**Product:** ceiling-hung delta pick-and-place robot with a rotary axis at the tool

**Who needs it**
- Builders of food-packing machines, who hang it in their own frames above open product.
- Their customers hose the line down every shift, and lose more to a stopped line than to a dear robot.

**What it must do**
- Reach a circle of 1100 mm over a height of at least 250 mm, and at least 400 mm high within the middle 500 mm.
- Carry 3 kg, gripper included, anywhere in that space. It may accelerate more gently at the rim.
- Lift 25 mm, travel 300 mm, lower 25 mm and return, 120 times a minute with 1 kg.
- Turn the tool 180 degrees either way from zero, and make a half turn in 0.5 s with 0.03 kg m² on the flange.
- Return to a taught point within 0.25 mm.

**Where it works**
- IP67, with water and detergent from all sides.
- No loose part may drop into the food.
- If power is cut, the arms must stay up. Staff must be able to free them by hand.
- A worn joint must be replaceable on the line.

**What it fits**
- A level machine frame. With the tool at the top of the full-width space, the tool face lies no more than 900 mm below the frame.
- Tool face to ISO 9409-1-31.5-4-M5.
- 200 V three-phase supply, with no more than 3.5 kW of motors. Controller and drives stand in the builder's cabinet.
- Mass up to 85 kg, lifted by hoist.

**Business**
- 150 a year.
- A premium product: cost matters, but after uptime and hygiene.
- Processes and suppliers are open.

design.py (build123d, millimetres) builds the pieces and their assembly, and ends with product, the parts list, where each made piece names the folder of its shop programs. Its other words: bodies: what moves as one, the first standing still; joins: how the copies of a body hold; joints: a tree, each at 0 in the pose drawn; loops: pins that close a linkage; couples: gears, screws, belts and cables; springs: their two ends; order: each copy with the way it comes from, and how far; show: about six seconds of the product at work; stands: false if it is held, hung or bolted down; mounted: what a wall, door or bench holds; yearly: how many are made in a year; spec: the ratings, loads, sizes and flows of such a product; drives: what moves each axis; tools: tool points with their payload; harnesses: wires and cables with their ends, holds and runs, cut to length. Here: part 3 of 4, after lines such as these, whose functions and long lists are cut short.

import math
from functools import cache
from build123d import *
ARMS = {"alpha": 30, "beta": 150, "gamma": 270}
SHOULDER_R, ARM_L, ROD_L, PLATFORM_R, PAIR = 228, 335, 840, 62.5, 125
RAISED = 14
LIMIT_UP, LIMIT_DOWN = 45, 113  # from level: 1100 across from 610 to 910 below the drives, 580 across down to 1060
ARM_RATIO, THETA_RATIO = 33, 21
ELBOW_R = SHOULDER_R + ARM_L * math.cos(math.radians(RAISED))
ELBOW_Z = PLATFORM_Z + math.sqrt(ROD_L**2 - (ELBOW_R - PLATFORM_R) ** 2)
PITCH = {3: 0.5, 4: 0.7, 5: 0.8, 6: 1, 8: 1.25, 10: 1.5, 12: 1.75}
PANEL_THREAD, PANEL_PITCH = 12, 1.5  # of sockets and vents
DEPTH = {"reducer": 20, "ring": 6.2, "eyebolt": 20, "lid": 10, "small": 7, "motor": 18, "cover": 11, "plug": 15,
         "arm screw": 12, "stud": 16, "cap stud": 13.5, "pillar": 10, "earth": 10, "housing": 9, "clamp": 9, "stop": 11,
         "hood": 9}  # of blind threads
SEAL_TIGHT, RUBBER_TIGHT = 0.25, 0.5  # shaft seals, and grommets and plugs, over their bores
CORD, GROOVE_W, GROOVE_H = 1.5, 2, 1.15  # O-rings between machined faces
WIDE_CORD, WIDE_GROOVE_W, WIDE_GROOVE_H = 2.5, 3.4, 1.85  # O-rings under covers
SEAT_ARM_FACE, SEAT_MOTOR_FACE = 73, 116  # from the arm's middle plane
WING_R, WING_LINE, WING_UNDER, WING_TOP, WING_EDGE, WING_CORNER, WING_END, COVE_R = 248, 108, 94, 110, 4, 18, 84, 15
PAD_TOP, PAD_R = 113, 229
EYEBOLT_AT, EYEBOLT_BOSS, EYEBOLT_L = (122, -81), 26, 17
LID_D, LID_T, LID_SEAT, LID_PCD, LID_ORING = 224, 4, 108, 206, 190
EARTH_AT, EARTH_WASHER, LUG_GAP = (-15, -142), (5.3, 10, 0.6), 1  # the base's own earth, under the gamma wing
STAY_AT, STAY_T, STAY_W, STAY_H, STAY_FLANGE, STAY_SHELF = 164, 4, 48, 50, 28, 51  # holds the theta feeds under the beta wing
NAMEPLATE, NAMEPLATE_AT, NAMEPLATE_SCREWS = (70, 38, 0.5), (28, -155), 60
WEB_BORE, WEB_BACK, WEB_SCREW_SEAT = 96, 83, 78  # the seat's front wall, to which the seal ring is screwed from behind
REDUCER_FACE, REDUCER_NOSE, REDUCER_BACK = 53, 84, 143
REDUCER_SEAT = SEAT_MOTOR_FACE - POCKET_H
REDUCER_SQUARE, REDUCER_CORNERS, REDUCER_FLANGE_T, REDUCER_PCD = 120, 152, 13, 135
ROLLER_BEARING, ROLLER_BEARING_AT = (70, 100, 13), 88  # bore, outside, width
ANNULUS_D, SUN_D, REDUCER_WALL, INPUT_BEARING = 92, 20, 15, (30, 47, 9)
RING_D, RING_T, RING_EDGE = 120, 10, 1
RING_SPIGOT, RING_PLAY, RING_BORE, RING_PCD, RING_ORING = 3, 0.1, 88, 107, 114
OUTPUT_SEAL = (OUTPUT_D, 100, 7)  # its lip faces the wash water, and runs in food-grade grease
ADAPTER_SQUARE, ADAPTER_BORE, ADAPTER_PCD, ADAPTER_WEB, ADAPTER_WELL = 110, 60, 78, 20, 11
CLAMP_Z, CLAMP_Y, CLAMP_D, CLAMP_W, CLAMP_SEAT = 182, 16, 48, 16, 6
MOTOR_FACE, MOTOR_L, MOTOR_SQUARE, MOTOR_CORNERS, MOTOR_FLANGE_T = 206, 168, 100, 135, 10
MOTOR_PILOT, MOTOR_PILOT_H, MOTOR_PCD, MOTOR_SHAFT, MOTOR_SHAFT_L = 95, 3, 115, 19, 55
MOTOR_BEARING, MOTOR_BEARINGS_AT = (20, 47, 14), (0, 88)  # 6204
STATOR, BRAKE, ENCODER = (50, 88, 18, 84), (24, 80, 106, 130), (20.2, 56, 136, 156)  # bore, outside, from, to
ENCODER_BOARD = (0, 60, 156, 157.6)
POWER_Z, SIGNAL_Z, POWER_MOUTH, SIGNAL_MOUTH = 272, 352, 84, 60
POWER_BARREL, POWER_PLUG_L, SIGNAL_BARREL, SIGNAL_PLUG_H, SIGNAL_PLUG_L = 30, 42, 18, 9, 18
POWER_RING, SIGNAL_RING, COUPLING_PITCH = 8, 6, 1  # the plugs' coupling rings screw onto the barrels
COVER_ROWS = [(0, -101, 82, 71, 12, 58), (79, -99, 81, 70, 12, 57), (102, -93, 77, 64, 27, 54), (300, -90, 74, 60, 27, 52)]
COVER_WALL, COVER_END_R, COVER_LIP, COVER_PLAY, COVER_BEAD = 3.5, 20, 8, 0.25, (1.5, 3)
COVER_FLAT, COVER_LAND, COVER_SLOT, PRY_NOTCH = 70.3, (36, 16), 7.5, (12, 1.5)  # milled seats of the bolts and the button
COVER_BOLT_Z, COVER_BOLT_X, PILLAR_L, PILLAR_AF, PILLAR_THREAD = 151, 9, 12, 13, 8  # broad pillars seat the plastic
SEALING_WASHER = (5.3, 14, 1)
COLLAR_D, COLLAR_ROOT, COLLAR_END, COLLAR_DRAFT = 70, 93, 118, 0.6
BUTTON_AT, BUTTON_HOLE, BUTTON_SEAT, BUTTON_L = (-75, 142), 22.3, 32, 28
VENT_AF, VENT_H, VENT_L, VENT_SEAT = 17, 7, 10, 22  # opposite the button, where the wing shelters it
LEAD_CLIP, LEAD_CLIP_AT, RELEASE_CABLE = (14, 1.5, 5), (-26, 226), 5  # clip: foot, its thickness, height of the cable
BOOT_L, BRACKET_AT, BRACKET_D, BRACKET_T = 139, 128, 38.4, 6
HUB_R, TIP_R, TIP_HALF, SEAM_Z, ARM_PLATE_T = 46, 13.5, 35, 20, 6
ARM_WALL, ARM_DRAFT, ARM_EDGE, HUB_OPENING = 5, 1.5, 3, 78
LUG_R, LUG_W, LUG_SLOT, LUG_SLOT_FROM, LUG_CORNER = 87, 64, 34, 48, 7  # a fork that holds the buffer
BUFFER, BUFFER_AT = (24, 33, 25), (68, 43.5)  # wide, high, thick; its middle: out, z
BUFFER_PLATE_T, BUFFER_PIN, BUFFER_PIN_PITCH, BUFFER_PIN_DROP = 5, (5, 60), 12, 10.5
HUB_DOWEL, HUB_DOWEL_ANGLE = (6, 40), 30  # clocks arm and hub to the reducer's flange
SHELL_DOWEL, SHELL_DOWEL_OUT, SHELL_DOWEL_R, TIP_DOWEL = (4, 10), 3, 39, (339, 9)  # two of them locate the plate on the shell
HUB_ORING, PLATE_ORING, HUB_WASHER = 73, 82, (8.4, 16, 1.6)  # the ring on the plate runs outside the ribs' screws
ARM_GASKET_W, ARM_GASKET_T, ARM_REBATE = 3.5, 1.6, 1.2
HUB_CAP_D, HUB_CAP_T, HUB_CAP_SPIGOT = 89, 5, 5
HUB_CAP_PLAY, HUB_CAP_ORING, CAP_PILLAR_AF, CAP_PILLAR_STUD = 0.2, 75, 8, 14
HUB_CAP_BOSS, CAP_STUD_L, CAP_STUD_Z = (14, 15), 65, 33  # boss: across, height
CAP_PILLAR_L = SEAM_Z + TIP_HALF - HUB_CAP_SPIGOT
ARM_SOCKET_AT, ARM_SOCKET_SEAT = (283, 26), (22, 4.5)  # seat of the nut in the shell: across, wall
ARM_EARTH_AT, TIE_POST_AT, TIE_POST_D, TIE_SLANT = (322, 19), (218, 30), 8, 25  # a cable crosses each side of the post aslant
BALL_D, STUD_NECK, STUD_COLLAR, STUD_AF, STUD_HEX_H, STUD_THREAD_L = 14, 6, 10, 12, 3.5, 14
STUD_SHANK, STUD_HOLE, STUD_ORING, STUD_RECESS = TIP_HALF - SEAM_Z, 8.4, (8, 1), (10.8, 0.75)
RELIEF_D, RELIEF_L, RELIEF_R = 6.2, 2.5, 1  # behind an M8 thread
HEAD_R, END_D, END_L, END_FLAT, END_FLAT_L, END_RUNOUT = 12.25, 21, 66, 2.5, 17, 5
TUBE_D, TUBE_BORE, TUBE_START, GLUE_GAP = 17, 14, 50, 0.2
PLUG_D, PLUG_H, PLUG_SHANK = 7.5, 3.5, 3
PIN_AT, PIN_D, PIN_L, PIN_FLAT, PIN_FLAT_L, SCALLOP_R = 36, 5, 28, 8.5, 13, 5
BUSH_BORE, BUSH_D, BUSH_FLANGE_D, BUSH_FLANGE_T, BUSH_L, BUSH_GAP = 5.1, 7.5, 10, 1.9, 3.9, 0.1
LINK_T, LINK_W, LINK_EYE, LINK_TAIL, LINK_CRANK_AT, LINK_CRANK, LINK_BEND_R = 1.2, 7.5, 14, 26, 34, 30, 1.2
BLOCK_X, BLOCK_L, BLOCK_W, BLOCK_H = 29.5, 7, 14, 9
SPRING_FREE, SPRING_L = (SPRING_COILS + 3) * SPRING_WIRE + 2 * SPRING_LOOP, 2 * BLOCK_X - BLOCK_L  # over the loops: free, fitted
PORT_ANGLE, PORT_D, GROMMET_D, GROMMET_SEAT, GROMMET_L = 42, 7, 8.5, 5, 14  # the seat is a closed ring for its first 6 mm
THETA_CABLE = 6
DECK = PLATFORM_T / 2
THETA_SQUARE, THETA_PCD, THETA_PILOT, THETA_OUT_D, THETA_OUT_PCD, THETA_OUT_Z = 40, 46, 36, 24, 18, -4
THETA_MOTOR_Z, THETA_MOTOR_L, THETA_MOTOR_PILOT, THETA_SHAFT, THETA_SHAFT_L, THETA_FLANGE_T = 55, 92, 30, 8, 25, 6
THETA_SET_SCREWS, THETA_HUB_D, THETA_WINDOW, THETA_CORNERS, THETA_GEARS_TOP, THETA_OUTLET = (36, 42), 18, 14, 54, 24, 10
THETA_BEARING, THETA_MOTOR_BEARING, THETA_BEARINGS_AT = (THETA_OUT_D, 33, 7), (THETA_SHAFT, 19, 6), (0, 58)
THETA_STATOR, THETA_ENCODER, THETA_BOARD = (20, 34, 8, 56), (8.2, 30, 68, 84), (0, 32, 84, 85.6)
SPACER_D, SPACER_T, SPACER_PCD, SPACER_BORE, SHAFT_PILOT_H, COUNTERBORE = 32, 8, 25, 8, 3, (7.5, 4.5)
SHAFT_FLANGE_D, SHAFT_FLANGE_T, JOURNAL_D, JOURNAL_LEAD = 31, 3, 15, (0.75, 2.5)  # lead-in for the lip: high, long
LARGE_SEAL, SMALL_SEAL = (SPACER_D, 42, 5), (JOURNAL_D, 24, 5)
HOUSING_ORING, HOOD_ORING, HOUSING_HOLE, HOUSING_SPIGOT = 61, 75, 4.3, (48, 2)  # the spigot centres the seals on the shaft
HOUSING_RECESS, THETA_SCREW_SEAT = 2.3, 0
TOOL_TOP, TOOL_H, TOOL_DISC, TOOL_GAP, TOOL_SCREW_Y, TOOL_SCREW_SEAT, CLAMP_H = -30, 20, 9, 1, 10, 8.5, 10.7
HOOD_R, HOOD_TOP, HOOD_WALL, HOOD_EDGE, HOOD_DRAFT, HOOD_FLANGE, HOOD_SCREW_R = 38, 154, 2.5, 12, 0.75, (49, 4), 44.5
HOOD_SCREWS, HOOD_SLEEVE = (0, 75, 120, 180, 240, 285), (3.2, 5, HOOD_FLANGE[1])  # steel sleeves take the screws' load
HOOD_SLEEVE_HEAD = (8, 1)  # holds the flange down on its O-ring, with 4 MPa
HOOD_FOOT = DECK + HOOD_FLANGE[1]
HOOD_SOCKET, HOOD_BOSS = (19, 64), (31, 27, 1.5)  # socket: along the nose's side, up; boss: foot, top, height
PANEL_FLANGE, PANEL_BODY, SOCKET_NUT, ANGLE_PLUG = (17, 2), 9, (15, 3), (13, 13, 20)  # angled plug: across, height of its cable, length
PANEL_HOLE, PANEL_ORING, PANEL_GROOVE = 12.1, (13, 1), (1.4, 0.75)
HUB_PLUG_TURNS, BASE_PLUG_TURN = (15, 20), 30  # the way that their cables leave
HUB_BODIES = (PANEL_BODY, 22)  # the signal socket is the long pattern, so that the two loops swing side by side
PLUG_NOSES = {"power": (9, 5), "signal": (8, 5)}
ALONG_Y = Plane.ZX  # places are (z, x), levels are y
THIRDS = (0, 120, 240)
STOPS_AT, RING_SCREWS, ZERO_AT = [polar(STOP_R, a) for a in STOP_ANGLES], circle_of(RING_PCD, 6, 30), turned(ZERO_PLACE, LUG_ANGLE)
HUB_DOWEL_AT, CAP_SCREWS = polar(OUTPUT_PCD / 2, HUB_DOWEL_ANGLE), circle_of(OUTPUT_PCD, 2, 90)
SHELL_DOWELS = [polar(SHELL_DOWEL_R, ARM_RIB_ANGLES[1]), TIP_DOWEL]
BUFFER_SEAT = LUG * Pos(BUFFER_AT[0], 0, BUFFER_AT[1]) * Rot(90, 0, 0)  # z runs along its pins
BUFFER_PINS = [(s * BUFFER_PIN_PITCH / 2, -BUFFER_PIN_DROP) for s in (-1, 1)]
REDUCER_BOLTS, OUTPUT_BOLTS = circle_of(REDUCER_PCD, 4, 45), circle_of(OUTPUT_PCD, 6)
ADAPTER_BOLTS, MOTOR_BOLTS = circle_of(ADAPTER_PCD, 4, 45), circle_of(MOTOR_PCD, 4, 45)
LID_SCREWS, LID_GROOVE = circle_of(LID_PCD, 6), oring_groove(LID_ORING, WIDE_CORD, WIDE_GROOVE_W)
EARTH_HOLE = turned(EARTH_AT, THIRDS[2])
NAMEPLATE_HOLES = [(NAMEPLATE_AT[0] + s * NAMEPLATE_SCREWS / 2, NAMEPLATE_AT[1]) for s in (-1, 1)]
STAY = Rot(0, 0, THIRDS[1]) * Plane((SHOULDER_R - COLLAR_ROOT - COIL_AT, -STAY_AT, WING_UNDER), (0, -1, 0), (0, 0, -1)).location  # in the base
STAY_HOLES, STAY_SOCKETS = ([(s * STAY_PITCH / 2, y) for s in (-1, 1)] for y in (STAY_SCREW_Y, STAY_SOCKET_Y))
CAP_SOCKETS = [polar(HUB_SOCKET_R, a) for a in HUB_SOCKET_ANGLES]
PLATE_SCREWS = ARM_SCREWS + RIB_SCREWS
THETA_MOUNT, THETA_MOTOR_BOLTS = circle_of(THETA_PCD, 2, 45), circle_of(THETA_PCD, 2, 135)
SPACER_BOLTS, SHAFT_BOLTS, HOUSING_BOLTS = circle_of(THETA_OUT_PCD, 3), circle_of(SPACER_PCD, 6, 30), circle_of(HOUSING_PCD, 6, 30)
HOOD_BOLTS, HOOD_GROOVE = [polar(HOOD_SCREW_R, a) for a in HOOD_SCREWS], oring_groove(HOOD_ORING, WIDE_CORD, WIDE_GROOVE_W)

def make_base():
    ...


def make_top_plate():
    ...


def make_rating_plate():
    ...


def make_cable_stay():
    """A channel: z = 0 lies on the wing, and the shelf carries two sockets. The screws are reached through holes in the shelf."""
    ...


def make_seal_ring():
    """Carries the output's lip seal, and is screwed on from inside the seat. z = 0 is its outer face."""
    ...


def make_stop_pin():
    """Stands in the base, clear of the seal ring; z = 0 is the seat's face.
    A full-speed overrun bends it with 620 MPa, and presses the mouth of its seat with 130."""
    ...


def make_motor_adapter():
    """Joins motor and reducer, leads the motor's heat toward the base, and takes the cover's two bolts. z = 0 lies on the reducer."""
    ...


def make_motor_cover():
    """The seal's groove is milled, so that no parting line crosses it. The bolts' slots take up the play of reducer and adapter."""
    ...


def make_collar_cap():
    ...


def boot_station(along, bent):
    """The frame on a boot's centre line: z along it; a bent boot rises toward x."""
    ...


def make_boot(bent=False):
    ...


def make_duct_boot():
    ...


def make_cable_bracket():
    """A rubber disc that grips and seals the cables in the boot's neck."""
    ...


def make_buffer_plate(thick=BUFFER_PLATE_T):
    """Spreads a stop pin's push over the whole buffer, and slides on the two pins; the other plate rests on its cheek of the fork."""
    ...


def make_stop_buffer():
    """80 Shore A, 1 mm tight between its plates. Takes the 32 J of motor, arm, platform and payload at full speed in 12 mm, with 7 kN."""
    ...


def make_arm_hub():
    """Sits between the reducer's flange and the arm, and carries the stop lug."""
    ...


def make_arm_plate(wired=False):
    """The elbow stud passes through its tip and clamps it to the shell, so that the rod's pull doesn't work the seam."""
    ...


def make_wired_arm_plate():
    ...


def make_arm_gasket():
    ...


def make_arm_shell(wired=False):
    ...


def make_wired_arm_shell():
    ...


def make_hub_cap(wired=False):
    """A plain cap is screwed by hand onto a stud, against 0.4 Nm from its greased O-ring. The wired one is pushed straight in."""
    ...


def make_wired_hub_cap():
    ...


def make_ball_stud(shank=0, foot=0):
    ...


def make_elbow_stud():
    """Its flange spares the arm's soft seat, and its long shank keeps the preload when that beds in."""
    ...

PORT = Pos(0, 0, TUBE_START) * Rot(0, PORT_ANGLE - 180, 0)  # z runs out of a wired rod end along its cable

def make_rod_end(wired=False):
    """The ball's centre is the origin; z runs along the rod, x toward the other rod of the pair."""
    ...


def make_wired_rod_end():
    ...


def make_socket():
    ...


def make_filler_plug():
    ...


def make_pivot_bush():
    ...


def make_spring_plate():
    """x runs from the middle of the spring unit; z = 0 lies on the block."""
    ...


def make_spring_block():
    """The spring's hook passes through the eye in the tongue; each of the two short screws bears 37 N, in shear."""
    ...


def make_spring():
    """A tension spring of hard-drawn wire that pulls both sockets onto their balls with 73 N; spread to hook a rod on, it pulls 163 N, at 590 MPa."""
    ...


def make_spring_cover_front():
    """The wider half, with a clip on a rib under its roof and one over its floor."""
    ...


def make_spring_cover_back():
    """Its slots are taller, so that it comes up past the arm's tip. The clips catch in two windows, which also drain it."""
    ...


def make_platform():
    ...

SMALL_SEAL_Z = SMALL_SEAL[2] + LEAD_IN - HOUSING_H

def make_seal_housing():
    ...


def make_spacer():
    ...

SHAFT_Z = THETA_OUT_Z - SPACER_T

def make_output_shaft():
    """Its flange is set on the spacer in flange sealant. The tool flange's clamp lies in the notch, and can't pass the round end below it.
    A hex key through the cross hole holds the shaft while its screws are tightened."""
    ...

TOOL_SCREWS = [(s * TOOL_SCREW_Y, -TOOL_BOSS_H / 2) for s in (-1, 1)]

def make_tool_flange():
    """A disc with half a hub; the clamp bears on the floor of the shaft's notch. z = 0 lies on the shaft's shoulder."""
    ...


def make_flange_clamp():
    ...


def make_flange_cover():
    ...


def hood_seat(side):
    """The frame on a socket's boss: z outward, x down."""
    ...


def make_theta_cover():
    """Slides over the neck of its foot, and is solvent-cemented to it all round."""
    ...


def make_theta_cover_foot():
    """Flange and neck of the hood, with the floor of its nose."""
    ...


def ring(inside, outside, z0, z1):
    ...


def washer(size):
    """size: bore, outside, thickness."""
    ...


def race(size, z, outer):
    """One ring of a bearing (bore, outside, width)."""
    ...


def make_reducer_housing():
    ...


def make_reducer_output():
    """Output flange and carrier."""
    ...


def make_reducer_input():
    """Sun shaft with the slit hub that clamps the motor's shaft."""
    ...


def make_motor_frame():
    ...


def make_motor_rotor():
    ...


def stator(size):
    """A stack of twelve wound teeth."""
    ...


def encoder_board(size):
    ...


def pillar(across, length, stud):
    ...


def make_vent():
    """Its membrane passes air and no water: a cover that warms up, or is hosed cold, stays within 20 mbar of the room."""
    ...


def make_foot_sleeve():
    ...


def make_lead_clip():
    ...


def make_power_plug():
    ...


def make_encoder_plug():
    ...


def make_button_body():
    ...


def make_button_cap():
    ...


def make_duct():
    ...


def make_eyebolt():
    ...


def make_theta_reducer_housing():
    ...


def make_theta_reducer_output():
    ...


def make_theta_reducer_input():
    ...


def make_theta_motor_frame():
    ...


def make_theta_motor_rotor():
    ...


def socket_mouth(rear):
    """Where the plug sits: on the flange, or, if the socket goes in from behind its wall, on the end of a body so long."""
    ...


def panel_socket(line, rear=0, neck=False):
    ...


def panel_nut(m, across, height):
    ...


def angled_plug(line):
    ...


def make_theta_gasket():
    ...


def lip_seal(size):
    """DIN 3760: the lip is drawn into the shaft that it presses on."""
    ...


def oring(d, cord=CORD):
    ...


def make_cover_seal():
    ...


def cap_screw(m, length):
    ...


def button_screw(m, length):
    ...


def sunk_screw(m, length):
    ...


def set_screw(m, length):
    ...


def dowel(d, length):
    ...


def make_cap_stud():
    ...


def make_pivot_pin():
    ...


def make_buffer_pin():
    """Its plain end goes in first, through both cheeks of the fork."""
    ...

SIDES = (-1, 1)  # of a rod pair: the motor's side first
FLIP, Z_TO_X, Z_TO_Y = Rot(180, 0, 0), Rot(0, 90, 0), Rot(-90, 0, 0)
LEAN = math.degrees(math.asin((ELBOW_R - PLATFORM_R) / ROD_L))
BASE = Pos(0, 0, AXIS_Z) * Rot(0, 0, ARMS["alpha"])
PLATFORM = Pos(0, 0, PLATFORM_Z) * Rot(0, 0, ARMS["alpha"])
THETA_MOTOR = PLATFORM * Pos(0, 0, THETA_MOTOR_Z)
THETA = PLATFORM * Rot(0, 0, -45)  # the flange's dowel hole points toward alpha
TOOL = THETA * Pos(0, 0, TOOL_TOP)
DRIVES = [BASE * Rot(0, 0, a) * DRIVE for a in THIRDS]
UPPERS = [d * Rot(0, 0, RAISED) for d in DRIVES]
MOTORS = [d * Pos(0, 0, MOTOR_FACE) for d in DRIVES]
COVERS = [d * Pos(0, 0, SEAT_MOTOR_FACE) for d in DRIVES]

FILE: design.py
COVER_SEATS = [d * Pos(s * COVER_BOLT_X, COVER_FLAT, COVER_BOLT_Z) * Z_TO_Y for d in DRIVES for s in SIDES]
RINGS = [d * Pos(0, 0, SEAT_ARM_FACE - RING_T) for d in DRIVES]
BUTTONS = [d * Pos(BUTTON_AT[0], -COVER_FLAT, BUTTON_AT[1]) * Z_TO_Y * FLIP for d in DRIVES]
VENTS = [d * Pos(BUTTON_AT[0], COVER_FLAT, BUTTON_AT[1]) * Z_TO_Y for d in DRIVES]
BUTTON_WALL = COVER_FLAT - ADAPTER_SQUARE / 2 - PILLAR_L
COVER_SLOPE = math.degrees(math.atan2(COVER_ROWS[3][1] - COVER_ROWS[2][1], COVER_ROWS[3][0] - COVER_ROWS[2][0]))  # of the collars' wall
LEAD_CLIPS = [c * Pos(COVER_ROWS[2][1] + COVER_WALL, LEAD_CLIP_AT[0], COVER_ROWS[2][0]) * Rot(0, COVER_SLOPE, 0)
              * Pos(0, 0, LEAD_CLIP_AT[1] - SEAT_MOTOR_FACE - COVER_ROWS[2][0]) * Z_TO_X for c in COVERS]
INWARD = Plane((0, 0, 0), (0, 1, 0), (-1, 0, 0)).location  # in a drive: z toward the collars, x up
BOOTS = [d * Pos(-COLLAR_ROOT, 0, POWER_Z) * INWARD for d in DRIVES]
NECKS = [b * boot_station(BRACKET_AT, k == 0) for k, b in enumerate(BOOTS)]
DUCT = BOOTS[0] * boot_station(BOOT_L, True)
POWER_PLUGS = [d * Pos(-POWER_MOUTH, 0, POWER_Z) * INWARD for d in DRIVES]
SIGNAL_PLUGS = [d * Pos(-SIGNAL_MOUTH, 0, SIGNAL_Z) * INWARD * Rot(0, 0, 90) for d in DRIVES]
# A pair's frame: origin midway between its upper balls, x along the elbow, z up the rods.
PAIRS = [Rot(0, 0, a) * Pos(ELBOW_R, 0, ELBOW_Z) * Rot(0, LEAN, 0) * Rot(0, 0, 90) for a in ARMS.values()]
RODS = [p * Pos(s * PAIR / 2, 0, 0) * Rot(0, 0, 90 + 90 * s) * FLIP for p in PAIRS for s in SIDES]
ENDS = [r * end for r in RODS for end in (Location(), Pos(0, 0, ROD_L) * FLIP)]
PLATFORM_STUDS = [PLATFORM * Rot(0, 0, a) * Pos(PLATFORM_R, s * TIP_HALF, 0) * Rot(-90 * s, 0, 0) for a in THIRDS for s in SIDES]
UNITS = [p * Pos(0, 0, -s) for p in PAIRS for s in (PIN_AT, ROD_L - PIN_AT)]
YOKES = [u * Rot(0, 0, a) for u in UNITS for a in (180, 0)]
LINKS = [y * Rot(a, 0, 0) for y in YOKES for a in (90, -90)]
ARM_SOCKETS = [UPPERS[0] * Pos(*ARM_SOCKET_AT, SEAM_Z + ARM_PLATE_T), UPPERS[0] * Pos(*ARM_SOCKET_AT, -TIP_HALF) * FLIP]
HOOD_SOCKETS = [PLATFORM * hood_seat(s) for s in SIDES]
HUB_CAPS = [u * Pos(0, 0, -TIP_HALF) * FLIP for u in UPPERS]
HUB_SOCKETS = [HUB_CAPS[0] * Pos(*p) * Rot(0, 0, a) * FLIP for p, a in zip(CAP_SOCKETS, HUB_PLUG_TURNS)]
BASE_SOCKETS = [BASE * STAY * Pos(*p, STAY_H) * Rot(0, 0, BASE_PLUG_TURN) for p in STAY_SOCKETS]
SOCKETS = ARM_SOCKETS + HOOD_SOCKETS + HUB_SOCKETS + BASE_SOCKETS
SOCKET_WALLS = (ARM_PLATE_T, ARM_SOCKET_SEAT[1], *[wall for wall in (HOOD_WALL + HOOD_BOSS[2], HUB_CAP_T, STAY_T) for _ in SIDES])
SOCKET_NUTS = [p * Pos(0, 0, -wall) for p, wall in zip(SOCKETS, SOCKET_WALLS)]
REAR_BODIES = (0, 0, 0, 0, *HUB_BODIES, PANEL_BODY, PANEL_BODY)
ANGLED_PLUGS = [p * socket_mouth(rear) for p, rear in zip(SOCKETS, REAR_BODIES)]
EARTH = BASE * Pos(*EARTH_HOLE, WING_UNDER) * Rot(0, 0, 90) * FLIP  # x: the way its wire leaves
ARM_EARTH = UPPERS[0] * Pos(*ARM_EARTH_AT, SEAM_Z) * Rot(0, 0, 165) * FLIP
BUFFERS = [u * BUFFER_SEAT for u in UPPERS]


def at(frames, piece, *places):
    """Copies of a piece at each place in each frame."""
    return [frame * place * piece for frame in frames for place in places or [Location()]]


def on(points, z, turn=Location()):
    return [Pos(x, y, z) * turn for x, y in points]


if __name__ == "__main__":
    assembly = Compound(children=[
        BASE * make_base(),  # Base-1
        BASE * Pos(0, 0, LID_SEAT - WIDE_GROOVE_H / 2) * oring(LID_ORING, WIDE_CORD),  # Top seal-1
        BASE * Pos(0, 0, LID_SEAT) * make_top_plate(),  # Top plate-1
        *at([BASE], sunk_screw(4, 12), *on(LID_SCREWS, LID_SEAT + LID_T)),  # Top screw
        *at([BASE * Rot(0, 0, a) for a in THIRDS], make_eyebolt(), Pos(*EYEBOLT_AT, PAD_TOP) * Rot(0, 0, -30)),  # Eyebolt
        BASE * Pos(*NAMEPLATE_AT, WING_UNDER - NAMEPLATE[2]) * make_rating_plate(),  # Rating plate-1
        *at([BASE], button_screw(3, 6), *on(NAMEPLATE_HOLES, WING_UNDER - NAMEPLATE[2], FLIP)),  # Rating plate screw
        BASE * STAY * make_cable_stay(),  # Cable stay-1
        *at([BASE * STAY], cap_screw(4, 12), *on(STAY_HOLES, STAY_T)),  # Stay screw
        *at([EARTH, ARM_EARTH], washer(EARTH_WASHER)),  # Earth washer
        *at([EARTH, ARM_EARTH], cap_screw(5, 10), Pos(0, 0, EARTH_WASHER[2] + LUG_GAP)),  # Earth screw
        *at(RINGS, make_seal_ring()),  # Seal ring
        *at(RINGS, lip_seal(OUTPUT_SEAL), Pos(0, 0, OUTPUT_SEAL[2]) * FLIP),  # Output seal

        *at(RINGS, oring(RING_ORING), Pos(0, 0, RING_T - GROOVE_H / 2)),  # Ring seal
        *at(DRIVES, cap_screw(4, 10), *on(RING_SCREWS, WEB_SCREW_SEAT)),  # Ring screw
        *at(DRIVES, make_stop_pin(), *on(STOPS_AT, SEAT_ARM_FACE, FLIP)),  # Stop pin
        *at(DRIVES, cap_screw(5, 20), *on(STOPS_AT, SEAT_MOTOR_FACE)),  # Stop screw
        *at(DRIVES, make_reducer_housing()),  # Reducer housing
        *at(UPPERS, make_reducer_output()),  # Reducer output
        *at(DRIVES, make_reducer_input()),  # Reducer input
        *at(DRIVES, race(ROLLER_BEARING, ROLLER_BEARING_AT, True)),  # Roller bearing outer
        *at(DRIVES, race(ROLLER_BEARING, ROLLER_BEARING_AT, False)),  # Roller bearing inner
        *at(DRIVES, race(INPUT_BEARING, REDUCER_BACK - INPUT_BEARING[2], True)),  # Input bearing outer
        *at(DRIVES, race(INPUT_BEARING, REDUCER_BACK - INPUT_BEARING[2], False)),  # Input bearing inner
        *at(DRIVES, cap_screw(10, 30), *on(REDUCER_BOLTS, REDUCER_SEAT + REDUCER_FLANGE_T)),  # Reducer bolt
        *at(DRIVES, make_motor_adapter(), Pos(0, 0, REDUCER_BACK)),  # Motor adapter
        *at(DRIVES, cap_screw(6, 30), *on(ADAPTER_BOLTS, REDUCER_BACK + ADAPTER_WEB)),  # Adapter screw
        *at(DRIVES, cap_screw(6, 20), Pos(CLAMP_SEAT, CLAMP_Y, CLAMP_Z) * Z_TO_X),  # Clamp bolt
        *at(DRIVES, set_screw(12, 12), Pos(ADAPTER_SQUARE / 2, CLAMP_Y, CLAMP_Z) * Z_TO_X),  # Access plug
        *at(MOTORS, oring(MOTOR_PILOT), Pos(0, 0, -GROOVE_H / 2)),  # Motor seal
        *at(MOTORS, make_motor_frame()),  # Motor frame
        *at(MOTORS, stator(STATOR)),  # Motor stator
        *at(MOTORS, make_motor_rotor()),  # Motor rotor
        *at(MOTORS, race(MOTOR_BEARING, 0, True), *[Pos(0, 0, z) for z in MOTOR_BEARINGS_AT]),  # Motor bearing outer
        *at(MOTORS, race(MOTOR_BEARING, 0, False), *[Pos(0, 0, z) for z in MOTOR_BEARINGS_AT]),  # Motor bearing inner
        *at(MOTORS, ring(*BRAKE)),  # Motor brake
        *at(MOTORS, ring(*ENCODER)),  # Motor encoder
        *at(MOTORS, encoder_board(ENCODER_BOARD)),  # Encoder board
        *at(MOTORS, cap_screw(8, 25), *on(MOTOR_BOLTS, MOTOR_FLANGE_T)),  # Motor bolt
        *at(COVERS, make_motor_cover()),  # Motor cover
        *at(COVERS, make_cover_seal()),  # Cover seal
        *at(COVER_SEATS, pillar(PILLAR_AF, PILLAR_L, PILLAR_THREAD), Pos(0, 0, ADAPTER_SQUARE / 2 - COVER_FLAT)),  # Pillar
        *at(COVER_SEATS, washer(SEALING_WASHER)),  # Cover washer
        *at(COVER_SEATS, button_screw(5, 10), Pos(0, 0, SEALING_WASHER[2])),  # Cover bolt
        *at(BUTTONS, make_button_body()),  # Release switch
        *at(BUTTONS, make_button_cap()),  # Release button
        *at(BUTTONS, ring(22, 28, -5, 0), Pos(0, 0, -BUTTON_WALL)),  # Switch nut
        *at(VENTS, make_vent()),  # Vent
        *at(VENTS, panel_nut(PANEL_THREAD, *SOCKET_NUT), Pos(0, 0, -BUTTON_WALL)),  # Vent nut
        *at(LEAD_CLIPS, make_lead_clip()),  # Lead clip
        *at(POWER_PLUGS, make_power_plug()),  # Power plug
        *at(SIGNAL_PLUGS, make_encoder_plug()),  # Encoder plug
        *at(DRIVES, make_collar_cap(), Pos(-COLLAR_ROOT, 0, SIGNAL_Z) * INWARD),  # Collar cap
        BOOTS[0] * make_duct_boot(),  # Duct boot-1
        *at(BOOTS[1:], make_boot()),  # Boot
        *at(NECKS, make_cable_bracket()),  # Cable bracket
        DUCT * make_duct(),  # Duct-1
        *at(UPPERS, make_arm_hub()),  # Arm hub
        *at(BUFFERS, make_stop_buffer(), Pos(0, 0, -BUFFER[2] / 2)),  # Stop buffer
        *at(BUFFERS, make_buffer_plate(), Pos(0, 0, -LUG_SLOT / 2), Pos(0, 0, LUG_SLOT / 2 - BUFFER_PLATE_T)),  # Buffer plate
        *at(BUFFERS, make_buffer_pin(), *on(BUFFER_PINS, -BUFFER_PIN[1] / 2)),  # Buffer pin
        *at(UPPERS, dowel(*HUB_DOWEL), Pos(*HUB_DOWEL_AT, SEAM_Z)),  # Hub dowel
        *at(UPPERS, dowel(*SHELL_DOWEL), *on(SHELL_DOWELS, SEAM_Z + SHELL_DOWEL_OUT - SHELL_DOWEL[1])),  # Shell dowel
        *at(UPPERS, oring(HUB_ORING), Pos(0, 0, REDUCER_FACE - GROOVE_H / 2)),  # Hub seal
        *at(UPPERS, oring(PLATE_ORING), Pos(0, 0, SEAM_Z + ARM_PLATE_T + GROOVE_H / 2)),  # Plate seal
        UPPERS[0] * make_wired_arm_plate(),  # Wired arm plate-1
        *at(UPPERS[1:], make_arm_plate()),  # Arm plate
        *at(UPPERS, make_arm_gasket(), Pos(0, 0, SEAM_Z + (ARM_REBATE - ARM_GASKET_T) / 2)),  # Arm gasket
        UPPERS[0] * make_wired_arm_shell(),  # Wired arm shell-1
        *at(UPPERS[1:], make_arm_shell()),  # Arm shell
        *at(UPPERS, sunk_screw(5, 16), *on(PLATE_SCREWS, SEAM_Z + ARM_PLATE_T)),  # Arm screw
        *at(UPPERS, washer(HUB_WASHER), *on(OUTPUT_BOLTS, SEAM_Z, FLIP)),  # Hub washer
        *at(UPPERS, cap_screw(8, 45), *on(OUTPUT_BOLTS, SEAM_Z - HUB_WASHER[2], FLIP)),  # Hub bolt
        *at(UPPERS[:1], pillar(CAP_PILLAR_AF, CAP_PILLAR_L, CAP_PILLAR_STUD), *on(CAP_SCREWS, SEAM_Z, FLIP)),  # Cap pillar
        *at(UPPERS[1:], cap_screw(5, 12), *on(CAP_SCREWS, SEAM_Z, FLIP)),  # Hub screw
        *at(UPPERS[1:], make_cap_stud(), Pos(0, 0, CAP_STUD_Z)),  # Cap stud
        *at(HUB_CAPS, oring(HUB_OPENING - GROOVE_H - CORD), Pos(0, 0, -HUB_CAP_SPIGOT / 2)),  # Hub cap seal
        HUB_CAPS[0] * make_wired_hub_cap(),  # Wired hub cap-1
        *at(HUB_CAPS[1:], make_hub_cap()),  # Hub cap
        *at(HUB_CAPS[:1], sunk_screw(5, 16), *on(CAP_SCREWS, HUB_CAP_T)),  # Hub cap screw
        ARM_SOCKETS[0] * panel_socket("power"),  # Elbow power socket-1
        ARM_SOCKETS[1] * panel_socket("signal"),  # Elbow signal socket-1
        HOOD_SOCKETS[0] * panel_socket("power"),  # Hood power socket-1
        HOOD_SOCKETS[1] * panel_socket("signal"),  # Hood signal socket-1
        HUB_SOCKETS[0] * panel_socket("power", HUB_BODIES[0]),  # Hub power socket-1
        HUB_SOCKETS[1] * panel_socket("signal", HUB_BODIES[1]),  # Hub signal socket-1
        BASE_SOCKETS[0] * panel_socket("power", PANEL_BODY, neck=True),  # Base power socket-1
        BASE_SOCKETS[1] * panel_socket("signal", PANEL_BODY, neck=True),  # Base signal socket-1
        *at(SOCKETS, oring(*PANEL_ORING), Pos(0, 0, PANEL_GROOVE[1] / 2)),  # Socket seal
        *at(SOCKET_NUTS, panel_nut(PANEL_THREAD, *SOCKET_NUT)),  # Socket nut
        ANGLED_PLUGS[0] * angled_plug("power"),  # Elbow power plug-1
        ANGLED_PLUGS[1] * angled_plug("signal"),  # Elbow signal plug-1
        ANGLED_PLUGS[2] * angled_plug("power"),  # Hood power plug-1
        ANGLED_PLUGS[3] * angled_plug("signal"),  # Hood signal plug-1
        ANGLED_PLUGS[4] * angled_plug("power"),  # Hub power plug-1
        ANGLED_PLUGS[5] * angled_plug("signal"),  # Hub signal plug-1
        ANGLED_PLUGS[6] * angled_plug("power"),  # Base power plug-1
        ANGLED_PLUGS[7] * angled_plug("signal"),  # Base signal plug-1
        *at(UPPERS, oring(*STUD_ORING), Pos(ARM_L, 0, TIP_HALF - STUD_RECESS[1] / 2)),  # Stud seal
        *at(UPPERS, make_elbow_stud(), Pos(ARM_L, 0, TIP_HALF), Pos(ARM_L, 0, -TIP_HALF) * FLIP),  # Elbow stud
        *at(PLATFORM_STUDS, make_ball_stud()),  # Ball stud
        *at(RODS, ring(TUBE_BORE, TUBE_D, TUBE_START, ROD_L - TUBE_START)),  # Rod tube
        *at(ENDS[:4], make_wired_rod_end()),  # Wired rod end
        *at(ENDS[4:], make_rod_end()),  # Rod end
        *at(ENDS[:4], ring(THETA_CABLE - RUBBER_TIGHT, GROMMET_D + RUBBER_TIGHT, GROMMET_SEAT, GROMMET_SEAT + GROMMET_L), PORT),  # Grommet
        *at(ENDS, make_socket(), Z_TO_X),  # Socket
        *at(ENDS, make_filler_plug(), Pos(-math.sqrt(HEAD_R**2 - 4), 0, 0) * Z_TO_X * FLIP),  # Filler plug
        *at(ENDS, make_pivot_pin(), Pos(0, -PIN_L / 2, PIN_AT) * Z_TO_Y),  # Pivot pin
        *at(LINKS, make_pivot_bush(), Pos(PAIR / 2, 0, PIN_FLAT + BUSH_GAP)),  # Pivot bush
        *at(LINKS, make_spring_plate(), Pos(0, 0, BLOCK_W / 2)),  # Spring plate
        *at(LINKS, cap_screw(3, 6), Pos(BLOCK_X, 0, BLOCK_W / 2 + LINK_T)),  # Plate screw
        *at(YOKES, make_spring_block()),  # Spring block
        *at(UNITS, make_spring(), Pos(-SPRING_L / 2, 0, 0) * Z_TO_X),  # Spring
        *at(UNITS, make_spring_cover_front()),  # Spring cover front
        *at(UNITS, make_spring_cover_back()),  # Spring cover back
        PLATFORM * make_platform(),  # Platform-1
        PLATFORM * make_theta_reducer_housing(),  # Theta reducer housing-1
        THETA * make_theta_reducer_output(),  # Theta reducer output-1
        PLATFORM * make_theta_reducer_input(),  # Theta reducer input-1
        PLATFORM * race(THETA_BEARING, THETA_OUT_Z + 3, True),  # Theta roller bearing outer-1
        PLATFORM * race(THETA_BEARING, THETA_OUT_Z + 3, False),  # Theta roller bearing inner-1
        *at([PLATFORM], cap_screw(4, 14), *on(THETA_MOUNT, THETA_SCREW_SEAT, FLIP)),  # Theta reducer screw
        *at([PLATFORM], set_screw(4, 5), *[Pos(-THETA_HUB_D / 2, 0, z) * Z_TO_X * FLIP for z in THETA_SET_SCREWS]),  # Theta set screw
        PLATFORM * Pos(-THETA_SQUARE / 2, 0, sum(THETA_SET_SCREWS) / 2) * Z_TO_X * FLIP * make_theta_gasket(),  # Theta gasket-1
        THETA_MOTOR * make_theta_motor_frame(),  # Theta motor frame-1
        THETA_MOTOR * stator(THETA_STATOR),  # Theta motor stator-1
        THETA_MOTOR * make_theta_motor_rotor(),  # Theta motor rotor-1
        *at([THETA_MOTOR], race(THETA_MOTOR_BEARING, 0, True), *[Pos(0, 0, z) for z in THETA_BEARINGS_AT]),  # Theta motor bearing outer
        *at([THETA_MOTOR], race(THETA_MOTOR_BEARING, 0, False), *[Pos(0, 0, z) for z in THETA_BEARINGS_AT]),  # Theta motor bearing inner
        THETA_MOTOR * ring(*THETA_ENCODER),  # Theta encoder-1
        THETA_MOTOR * encoder_board(THETA_BOARD),  # Theta encoder board-1
        *at([THETA_MOTOR], cap_screw(4, 14), *on(THETA_MOTOR_BOLTS, THETA_FLANGE_T)),  # Theta motor screw
        THETA * Pos(0, 0, THETA_OUT_Z) * make_spacer(),  # Spacer-1
        *at([THETA], cap_screw(4, 8), *on(SPACER_BOLTS, SHAFT_Z + COUNTERBORE[1], FLIP)),  # Spacer screw
        THETA * Pos(0, 0, SHAFT_Z) * make_output_shaft(),  # Output shaft-1
        *at([THETA], cap_screw(3, 8), *on(SHAFT_BOLTS, SHAFT_Z - SHAFT_FLANGE_T, FLIP)),  # Shaft screw
        PLATFORM * Pos(0, 0, -DECK) * make_seal_housing(),  # Seal housing-1
        PLATFORM * Pos(0, 0, -DECK) * FLIP * lip_seal(LARGE_SEAL),  # Large seal-1
        PLATFORM * Pos(0, 0, SMALL_SEAL_Z - DECK) * FLIP * lip_seal(SMALL_SEAL),  # Small seal-1
        PLATFORM * Pos(0, 0, GROOVE_H / 2 - DECK) * oring(HOUSING_ORING),  # Housing seal-1
        *at([PLATFORM], cap_screw(4, 20), *on(HOUSING_BOLTS, DECK)),  # Housing bolt
        TOOL * make_tool_flange(),  # Tool flange-1
        TOOL * make_flange_clamp(),  # Flange clamp-1
        *at([TOOL], cap_screw(4, 12), *[Pos(TOOL_SCREW_SEAT, *p) * Z_TO_X for p in TOOL_SCREWS]),  # Flange screw
        TOOL * make_flange_cover(),  # Flange cover-1
        PLATFORM * Pos(0, 0, DECK - WIDE_GROOVE_H / 2) * oring(HOOD_ORING, WIDE_CORD),  # Theta cover seal-1
        PLATFORM * make_theta_cover(),  # Theta cover-1
        PLATFORM * make_theta_cover_foot(),  # Theta cover foot-1
        *at([PLATFORM], make_foot_sleeve(), *on(HOOD_BOLTS, HOOD_FOOT)),  # Foot sleeve
        *at([PLATFORM], cap_screw(3, 12), *on(HOOD_BOLTS, HOOD_FOOT + HOOD_SLEEVE_HEAD[1])),  # Theta cover screw
    ])


# ================================================================ pieces
def spot(frame, x=0.0, y=0.0, z=0.0):
    return [round(v, 4) for v in (frame * Pos(x, y, z)).position]


def way(frame, x=0.0, y=0.0, z=0.0):
    return [round(v, 6) for v in (frame * Pos(x, y, z)).position - frame.position]


def copies(name, k=0, each=1):
    """The copies of a piece that belong to the k-th arm, rod or unit."""
    return [f"{name}-{k * each + i + 1}" for i in range(each)]


def variant(name, k, wired=1):
    """The first copies, which carry the theta cables, are pieces of their own."""
    return f"Wired {name.lower()}-{k + 1}" if k < wired else f"{name}-{k + 1 - wired}"


def thread(m, start, end, male=False, pitch=None):
    return {"male": male, "d": m, "pitch": pitch or PITCH[m], "from": list(start), "to": list(end)}


def threads(m, points, z0, z1, frame=Location()):
    return [thread(m, spot(frame, *p, z0), spot(frame, *p, z1)) for p in points]


def coupling(d, length, male=False, frame=Location()):
    """The thread of a connector's coupling ring."""
    return thread(d, spot(frame), spot(frame, z=-length), male, COUPLING_PITCH)


def unit(name, material, finish, grams, *tapped_holes):
    return {"bought": name, "material": material, "finish": finish, "grams": grams, **({"threads": list(tapped_holes)} if tapped_holes else {})}


ALU, CAST, STAINLESS, POM, EPDM = "aluminium 6061-T6", "aluminium A356", "stainless steel 304", "acetal (POM)", "rubber EPDM"
# The castings are heat-treated to T6: 165 MPa yield. Their machined seats are masked for painting.
HARD_STAINLESS = "stainless steel 420"  # hardened, tempered at 200 C to 48 HRC, where it resists rust best, and passivated: 1250 MPa yield
# The sockets are turned from a food-grade sliding acetal with PTFE, friction 0.12 on the ground balls
BRONZE, WHITE, WHITE_RUBBER, OLIVE = "#8b7b69 paint", "#eeeef2 paint", "#eeefea plastic", "#6b6757 anodised"
MADE = {
    "Base": (CAST, BRONZE), "Top plate": (ALU, "aluminium"), "Rating plate": (STAINLESS, "stainless steel"),
    "Seal ring": (STAINLESS, "stainless steel"), "Stop pin": (HARD_STAINLESS, "stainless steel"), "Motor adapter": (ALU, "aluminium"),
    "Motor cover": ("PC-ABS V0", "#eeeef2 plastic"), "Collar cap": ("silicone", "#eeeef2 plastic"), "Boot": ("silicone", WHITE_RUBBER),
    "Duct boot": ("silicone", WHITE_RUBBER), "Cable bracket": ("silicone", WHITE_RUBBER), "Cable stay": (STAINLESS, "stainless steel"),
    "Arm hub": (ALU, "aluminium"), "Arm plate": (ALU, "aluminium"), "Wired arm plate": (ALU, "aluminium"),
    "Arm gasket": ("silicone", "#85858c plastic"), "Stop buffer": ("rubber NBR", "black rubber"), "Buffer plate": (STAINLESS, "stainless steel"),
    "Arm shell": (CAST, BRONZE), "Wired arm shell": (CAST, BRONZE), "Hub cap": (POM, "#d5d7d8 plastic"), "Wired hub cap": (POM, "#d5d7d8 plastic"),
    "Ball stud": (HARD_STAINLESS, "stainless steel"), "Elbow stud": (HARD_STAINLESS, "stainless steel"),
    "Rod end": (ALU, OLIVE), "Wired rod end": (ALU, OLIVE), "Socket": (POM, "#9aa3ad plastic"),
    "Pivot bush": (POM, "#e6dfc4 plastic"), "Spring plate": (STAINLESS, "stainless steel"), "Spring block": (POM, "white plastic"),
    "Spring": ("stainless spring steel 301", "stainless steel"),
    "Spring cover front": ("PP", "#eeeef2 plastic"), "Spring cover back": ("PP", "#eeeef2 plastic"),
    "Platform": (ALU, "aluminium"), "Seal housing": (ALU, WHITE), "Spacer": (STAINLESS, "stainless steel"),
    "Output shaft": (STAINLESS, "stainless steel"),
    "Tool flange": (ALU, "aluminium"), "Flange clamp": (ALU, "aluminium"), "Flange cover": ("silicone", WHITE_RUBBER),
    "Theta cover": ("PC-ABS V0", "#eeeef2 plastic"), "Theta cover foot": ("PC-ABS V0", "#eeeef2 plastic"),
}
STANDARD = {
    "Top screw": "ISO10642 M4x12", "Rating plate screw": "ISO7380 M3x6", "Reducer bolt": "ISO4762 M10x30", "Adapter screw": "ISO4762 M6x30",
    "Clamp bolt": "ISO4762 M6x20", "Access plug": "ISO4026 M12x12", "Motor bolt": "ISO4762 M8x25", "Cover bolt": "ISO7380 M5x10",
    "Hub bolt": "ISO4762 M8x45", "Plate screw": "ISO4762 M3x6", "Ring screw": "ISO4762 M4x10", "Hub screw": "ISO4762 M5x12",
    "Hub dowel": "ISO2338 {}x{}".format(*HUB_DOWEL), "Shell dowel": "ISO2338 {}x{}".format(*SHELL_DOWEL), "Stop screw": "ISO4762 M5x20",
    "Theta reducer screw": "ISO4762 M4x14", "Theta set screw": "ISO4026 M4x5", "Theta motor screw": "ISO4762 M4x14", "Spacer screw": "ISO4762 M4x8",
    "Shaft screw": "ISO4762 M3x8", "Housing bolt": "ISO4762 M4x20", "Flange screw": "ISO4762 M4x12", "Theta cover screw": "ISO4762 M3x12",
    "Stay screw": "ISO4762 M4x12", "Earth screw": "ISO4762 M5x10", "Hub washer": "ISO7089 M8", "Cap stud": f"ROD M6x{CAP_STUD_L}",
}
# Screws and studs in metal are set with medium thread locker. Those of the drives are class 12.9, and stand behind the seals.
# Liquid locker cracks PC-ABS: the screws of the motor covers (tightened to 1.5 Nm) and of the hood have a dry nylon patch instead.
HIGH_TENSILE = ("Reducer bolt", "Adapter screw", "Clamp bolt", "Motor bolt", "Hub bolt", "Theta reducer screw", "Theta set screw",
                "Theta motor screw", "Spacer screw", "Shaft screw")
ORINGS = {"Ring seal": (RING_ORING, CORD), "Motor seal": (MOTOR_PILOT, CORD), "Housing seal": (HOUSING_ORING, CORD),
          "Hub seal": (HUB_ORING, CORD), "Hub cap seal": (HUB_CAP_ORING, CORD), "Top seal": (LID_ORING, WIDE_CORD),
          "Theta cover seal": (HOOD_ORING, WIDE_CORD), "Socket seal": PANEL_ORING, "Plate seal": (PLATE_ORING, CORD), "Stud seal": STUD_ORING}
REDUCER = f"planetary reducer size 32, {ARM_RATIO}:1, 108 Nm rated, 300 Nm peak, flange output with locating hole"
MOTOR = "AC servo motor 200 V 1000 W 3000 rpm, 3.18 Nm, with 24 V brake and 17-bit absolute encoder"
THETA_REDUCER = f"planetary reducer size 11, {THETA_RATIO}:1, 6 Nm rated, 9.8 Nm peak, flange output"
THETA_SERVO = "AC servo motor 200 V 100 W 3000 rpm, 0.32 Nm, with 17-bit absolute encoder"
SWITCH = "sealed push button 22 mm IP67, 24 V 3 A, with potted lead"
BOUGHT = {
    "Eyebolt": unit("eyebolt DIN 580 M10 A2", STAINLESS, "stainless steel", 110, thread(10, (0, 0, 0), (0, 0, -EYEBOLT_L), True)),
    "Pillar": unit(f"hexagon pillar M5x{PILLAR_L}, {PILLAR_AF} across flats, male and female", STAINLESS, "stainless steel", 14,
                   thread(5, (0, 0, 0), (0, 0, -PILLAR_THREAD), True), thread(5, (0, 0, PILLAR_L), (0, 0, PILLAR_L - PILLAR_THREAD))),
    "Cap pillar": unit(f"hexagon pillar M5x{CAP_PILLAR_L}, female, with {CAP_PILLAR_STUD} mm stud", STAINLESS, "stainless steel", 23,
                       thread(5, (0, 0, 0), (0, 0, -CAP_PILLAR_STUD), True), thread(5, (0, 0, CAP_PILLAR_L), (0, 0, CAP_PILLAR_L - PILLAR_THREAD))),
    "Vent": unit("membrane vent M12x1.5 IP68 with sealing ring, 1.6 l/min at 70 mbar", "PA6", "white plastic", 3,
                 thread(PANEL_THREAD, (0, 0, 0), (0, 0, -VENT_L), True, PANEL_PITCH)),
    "Lead clip": unit(f"self-adhesive cable clamp {RELEASE_CABLE} mm", "PA6", "white plastic", 0.6),
    "Foot sleeve": unit("headed compression limiter {}x{}x{}, head {}x{}, knurled, A2".format(*HOOD_SLEEVE, *HOOD_SLEEVE_HEAD), STAINLESS,
                        "stainless steel", 0.7),
    "Earth washer": unit("toothed lock washer DIN 6798 A 5.3 A2", STAINLESS, "stainless steel", 0.3),
    "Cover washer": unit("sealing washer 5.3x14, A2 faced with EPDM", STAINLESS, "stainless steel", 0.9),
    "Arm screw": unit("self-sealing countersunk screw M5x16 A2, O-ring under the head", STAINLESS, "stainless steel", 2.6,
                      thread(5, (0, 0, -4), (0, 0, -16), True)),
    "Pivot pin": unit(f"centre-grooved pin ISO 8742 {PIN_D}x{PIN_L} A2", STAINLESS, "stainless steel", 4.3),
    "Buffer pin": unit("half-length taper-grooved pin ISO 8745 {}x{} A2".format(*BUFFER_PIN), STAINLESS, "stainless steel", 9.3),
    "Output seal": unit("shaft seal DIN 3760 85x100x7 FKM, stainless spring", "rubber FKM", "black rubber", 35),
    "Large seal": unit("shaft seal DIN 3760 32x42x5 FKM", "rubber FKM", "black rubber", 5),
    "Small seal": unit("shaft seal DIN 3760 15x24x5 FKM, stainless spring", "rubber FKM", "black rubber", 3),
    "Cover seal": unit("O-ring 180x2.5 EPDM", EPDM, "black rubber", 4),
    "Reducer housing": unit(REDUCER, "steel", "steel", 2550, *threads(6, ADAPTER_BOLTS, REDUCER_BACK, REDUCER_BACK - 13)),
    "Reducer output": unit(REDUCER, "steel", "stainless steel", 2350, *threads(8, OUTPUT_BOLTS, REDUCER_FACE, REDUCER_FACE + 16)),
    "Reducer input": unit(REDUCER, "steel", "steel", 440, thread(6, (-1, CLAMP_Y, CLAMP_Z), (-17, CLAMP_Y, CLAMP_Z))),
    "Roller bearing outer": unit(REDUCER, "steel", "steel", 210), "Roller bearing inner": unit(REDUCER, "steel", "steel", 170),
    "Input bearing outer": unit(REDUCER, "steel", "steel", 28), "Input bearing inner": unit(REDUCER, "steel", "steel", 22),
    "Motor frame": unit(MOTOR, "aluminium", "black paint", 1200,
                        coupling(POWER_BARREL, POWER_RING, True, MOTORS[0].inverse() * POWER_PLUGS[0]),
                        coupling(SIGNAL_BARREL, SIGNAL_RING, True, MOTORS[0].inverse() * SIGNAL_PLUGS[0])),
    "Motor stator": unit(MOTOR, "steel", "copper", 1500),
    "Motor rotor": unit(MOTOR, "steel", "steel", 850), "Motor brake": unit(MOTOR, "steel", "blackened steel", 650),
    "Motor bearing outer": unit(MOTOR, "steel", "steel", 65), "Motor bearing inner": unit(MOTOR, "steel", "steel", 40),
    "Motor encoder": unit(MOTOR, "PC", "black plastic", 80), "Encoder board": unit(MOTOR, "FR4", "green plastic", 10),
    "Release switch": unit(SWITCH, "PA6", "black plastic", 20), "Release button": unit(SWITCH, "PA6", "#d8352a plastic", 3),
    "Switch nut": unit(SWITCH + ", panel nut", "PA6", "black plastic", 2, thread(22, (0, 0, 0), (0, 0, -5), pitch=1)),
    "Power plug": unit("circular servo power plug M23, 9 poles, keyed, with cable clamp, 630 V 28 A", "aluminium", "black paint", 90,
                       coupling(POWER_BARREL, POWER_RING)),
    "Encoder plug": unit("circular encoder plug, angled, 10 poles, keyed, screened, with cable clamp", "PA6", "black plastic", 25,
                         coupling(SIGNAL_BARREL, SIGNAL_RING)),
    "Duct": unit("corrugated conduit NW29 PA6 with end collar", "PA6", "black plastic", 15),
    "Socket nut": unit("toothed lock nut M12x1.5 A2", STAINLESS, "stainless steel", 2,
                       thread(PANEL_THREAD, (0, 0, 0), (0, 0, -SOCKET_NUT[1]), pitch=PANEL_PITCH)),
    "Rod tube": unit(f"carbon fibre tube {TUBE_D}x{TUBE_BORE}x{ROD_L - 2 * TUBE_START}, coated white", "carbon fibre", "#dfe2e8 paint", 88),
    "Grommet": unit(f"cable sleeve grommet {THETA_CABLE - RUBBER_TIGHT}x{GROMMET_D + RUBBER_TIGHT:g}x{GROMMET_L} CR", "rubber CR", "#55585f plastic", 0.7),
    "Filler plug": unit("nylon plug screw M4x3", "PA6", "white plastic", 0.2, thread(4, (0, 0, 0), (0, 0, -PLUG_SHANK), True)),
    "Theta reducer housing": unit(THETA_REDUCER, "aluminium", "aluminium", 120, *threads(4, THETA_MOUNT, DECK, DECK + 10),
                                  *threads(4, THETA_MOTOR_BOLTS, THETA_MOTOR_Z, THETA_MOTOR_Z - 11)),
    "Theta reducer output": unit(THETA_REDUCER, "steel", "steel", 80, *threads(4, SPACER_BOLTS, THETA_OUT_Z, THETA_OUT_Z + 7)),
    "Theta reducer input": unit(THETA_REDUCER, "steel", "steel", 35,
                                *[thread(4, (-THETA_HUB_D / 2, 0, z), (-THETA_SHAFT / 2, 0, z)) for z in THETA_SET_SCREWS]),
    "Theta roller bearing outer": unit(THETA_REDUCER, "steel", "steel", 11), "Theta roller bearing inner": unit(THETA_REDUCER, "steel", "steel", 9),
    "Theta gasket": unit("blanking plug 14 NBR", "rubber NBR", "black rubber", 1),

    "Theta motor frame": unit(THETA_SERVO, "aluminium", "black paint", 150), "Theta motor stator": unit(THETA_SERVO, "steel", "copper", 180),
    "Theta motor rotor": unit(THETA_SERVO, "steel", "steel", 105), "Theta encoder": unit(THETA_SERVO, "PC", "black plastic", 18),
    "Theta motor bearing outer": unit(THETA_SERVO, "steel", "steel", 4), "Theta motor bearing inner": unit(THETA_SERVO, "steel", "steel", 3),
    "Theta encoder board": unit(THETA_SERVO, "FR4", "green plastic", 3),
}
BOUGHT["Release switch"]["threads"] = [thread(22, (0, 0, 0), (0, 0, -14), True, 1)]
BOUGHT["Hub cap screw"], BOUGHT["Vent nut"] = BOUGHT["Arm screw"], BOUGHT["Socket nut"]
# Theta connectors: the side toward the drive is female, and the metal shells clamp the screens all round.
RATINGS = {"power": "5 poles with leading earth, key A, 400 V 5 A", "signal": "8 poles, key B, 30 V 2 A"}
CONNECTORS = {"Elbow": ("female, solder cups in a potting shell", "male"), "Hood": ("male, with potted leads", "female"),
              "Hub": ("male, rear mounting, moulded onto its cable", "female"), "Base": ("female, rear mounting, moulded onto its cable", "male")}
LINES = [(place, line) for place in CONNECTORS for line in RATINGS]
SOCKET_NAMES, PLUG_NAMES = ([f"{place} {line} {part}-1" for place, line in LINES] for part in ("socket", "plug"))
for (place, line), rear in zip(LINES, REAR_BODIES):
    (fixed, free), kind = CONNECTORS[place], f"12 mm, quarter-turn, screened, IP67, {RATINGS[line]}"
    BOUGHT[f"{place} {line} socket"] = unit(f"metal panel socket {kind}, {fixed}", STAINLESS, "stainless steel", 15 if rear > PANEL_BODY else 9,
                                            thread(PANEL_THREAD, (0, 0, 0), (0, 0, -(rear or PANEL_BODY)), True, PANEL_PITCH),
                                            coupling(*PLUG_NOSES[line], frame=socket_mouth(rear)))
    BOUGHT[f"{place} {line} plug"] = unit(f"metal angled plug {kind}, {free}", STAINLESS, "blackened steel", 16, coupling(*PLUG_NOSES[line], True))
pieces = {name: {"folder": name.lower().replace(" ", "_"), "material": material, "finish": finish} for name, (material, finish) in MADE.items()}
pieces |= {name: {"bought": size, "material": STAINLESS, "finish": "stainless steel"} for name, size in STANDARD.items()}
pieces |= {name: {"bought": STANDARD[name], "material": "alloy steel 42CrMo4", "finish": "blackened steel"} for name in HIGH_TENSILE}
pieces |= {name: {"bought": f"ORING {d}x{cord}"} for name, (d, cord) in ORINGS.items()} | BOUGHT
pieces["Ball stud"]["threads"] = [thread(8, (0, 0, -RELIEF_L), (0, 0, -STUD_THREAD_L), True)]
pieces["Elbow stud"]["threads"] = [thread(8, (0, 0, -STUD_SHANK), (0, 0, -STUD_SHANK - STUD_THREAD_L), True)]
pieces["Platform"]["threads"] = [t for a in THIRDS for s in SIDES
                                 for t in threads(8, [(0, PLATFORM_R)], s * TIP_HALF, s * (TIP_HALF - DEPTH["stud"]),
                                                  Rot(0, 0, a) * ALONG_Y.location)]
for name in ("Arm shell", "Wired arm shell"):
    pieces[name]["threads"] = [t for s in SIDES for t in threads(8, [(ARM_L, 0)], s * SEAM_Z, s * (SEAM_Z - DEPTH["stud"]))]


# ================================================================ bodies, joints and joins
def each(k, *names):
    return [f"{name}-{k + 1}" for name in names]


bodies, joins, joints, loops, couples, drives, springs = {"frame": ["Base-1"]}, [], [], [], [], [], []
SWING = 42  # of a socket on its ball, sideways
# The arms' ranges are their soft limits; the controller also keeps the platform inside the workspace, and each rod under 600 N.
BOOT_NAMES = ["Duct boot-1", "Boot-1", "Boot-2"]
HUB_SCREWS = [copies("Cap pillar", 0, 2), copies("Hub screw", 0, 2), copies("Hub screw", 1, 2)]  # hold each hub to its arm
for k, arm in enumerate(ARMS):
    n, drive = k + 1, DRIVES[k]
    bodies[f"{arm} arm"] = [*each(k, "Reducer output", "Roller bearing inner", "Arm hub", "Arm gasket", "Hub dowel", "Hub cap seal", "Hub seal",
                                  "Plate seal", "Stud seal", "Stop buffer"),
                            *[variant(p, k) for p in ("Arm plate", "Arm shell", "Hub cap")],
                            *copies("Arm screw", k, len(PLATE_SCREWS)), *copies("Hub bolt", k, 6), *copies("Hub washer", k, 6),
                            *[c for p in ("Elbow stud", "Buffer plate", "Buffer pin", "Shell dowel") for c in copies(p, k, 2)], *HUB_SCREWS[k]]
    bodies[f"{arm} arm"] += each(k - 1, "Cap stud") if k else copies("Hub cap screw", 0, 2)
    bodies[f"{arm} rotor"] = each(k, "Motor rotor", "Reducer input", "Input bearing inner", "Clamp bolt") + copies("Motor bearing inner", k, 2)
    joints += [{"name": arm, "type": "hinge", "on": "frame", "moves": f"{arm} arm", "at": spot(drive, z=ROLLER_BEARING_AT),
                "axis": way(drive, z=-1), "range": [RAISED - LIMIT_UP, RAISED + LIMIT_DOWN]},
               {"name": f"{arm} rotor", "type": "hinge", "on": "frame", "moves": f"{arm} rotor", "at": spot(MOTORS[k]), "axis": way(drive, z=-1)}]
    couples.append({"follows": f"{arm} rotor", "drive": arm, "ratio": ARM_RATIO, "between": each(k, "Reducer input", "Reducer output"), "unit": True})
    drives.append({"joint": arm, "by": each(k, "Motor stator", "Motor rotor"), "rated": 95, "peak": 280, "speed": 545, "brake": True})
    joins += [[f"Reducer input-{n}", f"Motor rotor-{n}", "clamp"], [f"Output seal-{n}", f"Seal ring-{n}", "press"],
              [f"Hub dowel-{n}", f"Arm hub-{n}", "press"], [f"Lead clip-{n}", f"Motor cover-{n}", "glue"],
              *[[pin, f"Arm hub-{n}", "press"] for pin in copies("Buffer pin", k, 2)],
              *[[pin, variant("Arm shell", k), "press"] for pin in copies("Shell dowel", k, 2)]]
    joins += [[f"Collar cap-{n}", f"Motor cover-{n}", "press"], [BOOT_NAMES[k], f"Motor cover-{n}", "press"],
              [f"Cable bracket-{n}", BOOT_NAMES[k], "press"]]  # rubber that is stretched on by hand
    for i, side in enumerate(("left", "right")):
        r, rod = 2 * k + i, f"{arm} {side} rod"
        bodies[rod] = [f"Rod tube-{r + 1}"]
        for e in (2 * r, 2 * r + 1):
            end, fitted = variant("Rod end", e, 4), each(e, "Socket", "Pivot pin")
            grommet = each(e, "Grommet") * (k == 0)  # bedded in polyurethane sealant, to its seat and to the cable
            bodies[rod] += [end, f"Filler plug-{e + 1}", *fitted, *grommet]
            joins += [[p, end, "glue"] for p in (f"Rod tube-{r + 1}", *grommet)] + [[p, end, "press"] for p in fitted]
        joints.append({"name": f"{arm} {side} elbow", "type": "ball", "on": f"{arm} arm", "moves": rod, "at": spot(RODS[r]), "axis": way(drive, z=-1),
                       "range": {"tilt": [-SWING, SWING], "lean": [-SWING, SWING], "turn": [-135, 25]}})
        if r:
            loops.append({"type": "ball", "between": [rod, "platform"], "at": spot(RODS[r], z=ROD_L)})
        else:
            joints.append({"name": "wrist", "type": "ball", "on": rod, "moves": "platform", "at": spot(RODS[r], z=ROD_L), "axis": way(drive, z=-1),
                           "range": {"tilt": [-SWING, SWING], "lean": [-SWING, SWING], "turn": [-40, 55]}})
    for i, level in enumerate(("upper", "lower")):
        u, link = 2 * k + i, f"{arm} {level} spring unit"
        # Each yoke swings on its own pin, and the spring between them pulls both into line: one body
        bodies[link] = [*each(u, "Spring", "Spring cover front", "Spring cover back"), *copies("Spring block", u, 2),
                        *[c for p in ("Spring plate", "Pivot bush", "Plate screw") for c in copies(p, u, 4)]]
        joints.append({"name": link, "type": "hinge", "on": f"{arm} left rod", "moves": link, "at": spot(UNITS[u], -PAIR / 2),
                       "axis": way(UNITS[u], y=1), "range": [-SWING, SWING]})
        loops += [{"between": [link, f"{arm} right rod"], "at": spot(UNITS[u], PAIR / 2, s * (PIN_FLAT + BUSH_L / 2)),
                   "axis": way(UNITS[u], y=1)} for s in SIDES]
        springs.append({"copy": f"Spring-{u + 1}", "from": [link, spot(UNITS[u], -SPRING_L / 2)], "to": [link, spot(UNITS[u], SPRING_L / 2)]})
        joins += [[bush, plate, "press"] for bush, plate in zip(copies("Pivot bush", u, 4), copies("Spring plate", u, 4))]
        joins.append([*each(u, "Spring cover front", "Spring cover back"), "snap"])
ELBOW_PARTS, HOOD_PARTS, HUB_PARTS = ([c for i in pair for c in (SOCKET_NAMES[i], PLUG_NAMES[i], *each(i, "Socket seal", "Socket nut"))]
                                      for pair in ((0, 1), (2, 3), (4, 5)))
bodies["alpha arm"] += [*ELBOW_PARTS, *HUB_PARTS, *each(1, "Earth washer", "Earth screw")]
bodies["platform"] = [*each(0, "Platform", "Theta reducer housing", "Theta roller bearing outer", "Theta gasket", "Theta motor frame",
                            "Theta motor stator", "Theta encoder",
                            "Theta encoder board", "Seal housing", "Large seal", "Small seal", "Housing seal", "Theta cover seal", "Theta cover"),
                      *[c for p in ("Theta reducer screw", "Theta motor screw", "Theta motor bearing outer") for c in copies(p, 0, 2)],
                      *copies("Housing bolt", 0, 6), "Theta cover foot-1",
                      *copies("Theta cover screw", 0, len(HOOD_SCREWS)), *copies("Foot sleeve", 0, len(HOOD_SCREWS)), *copies("Ball stud", 0, 6),
                      *HOOD_PARTS]
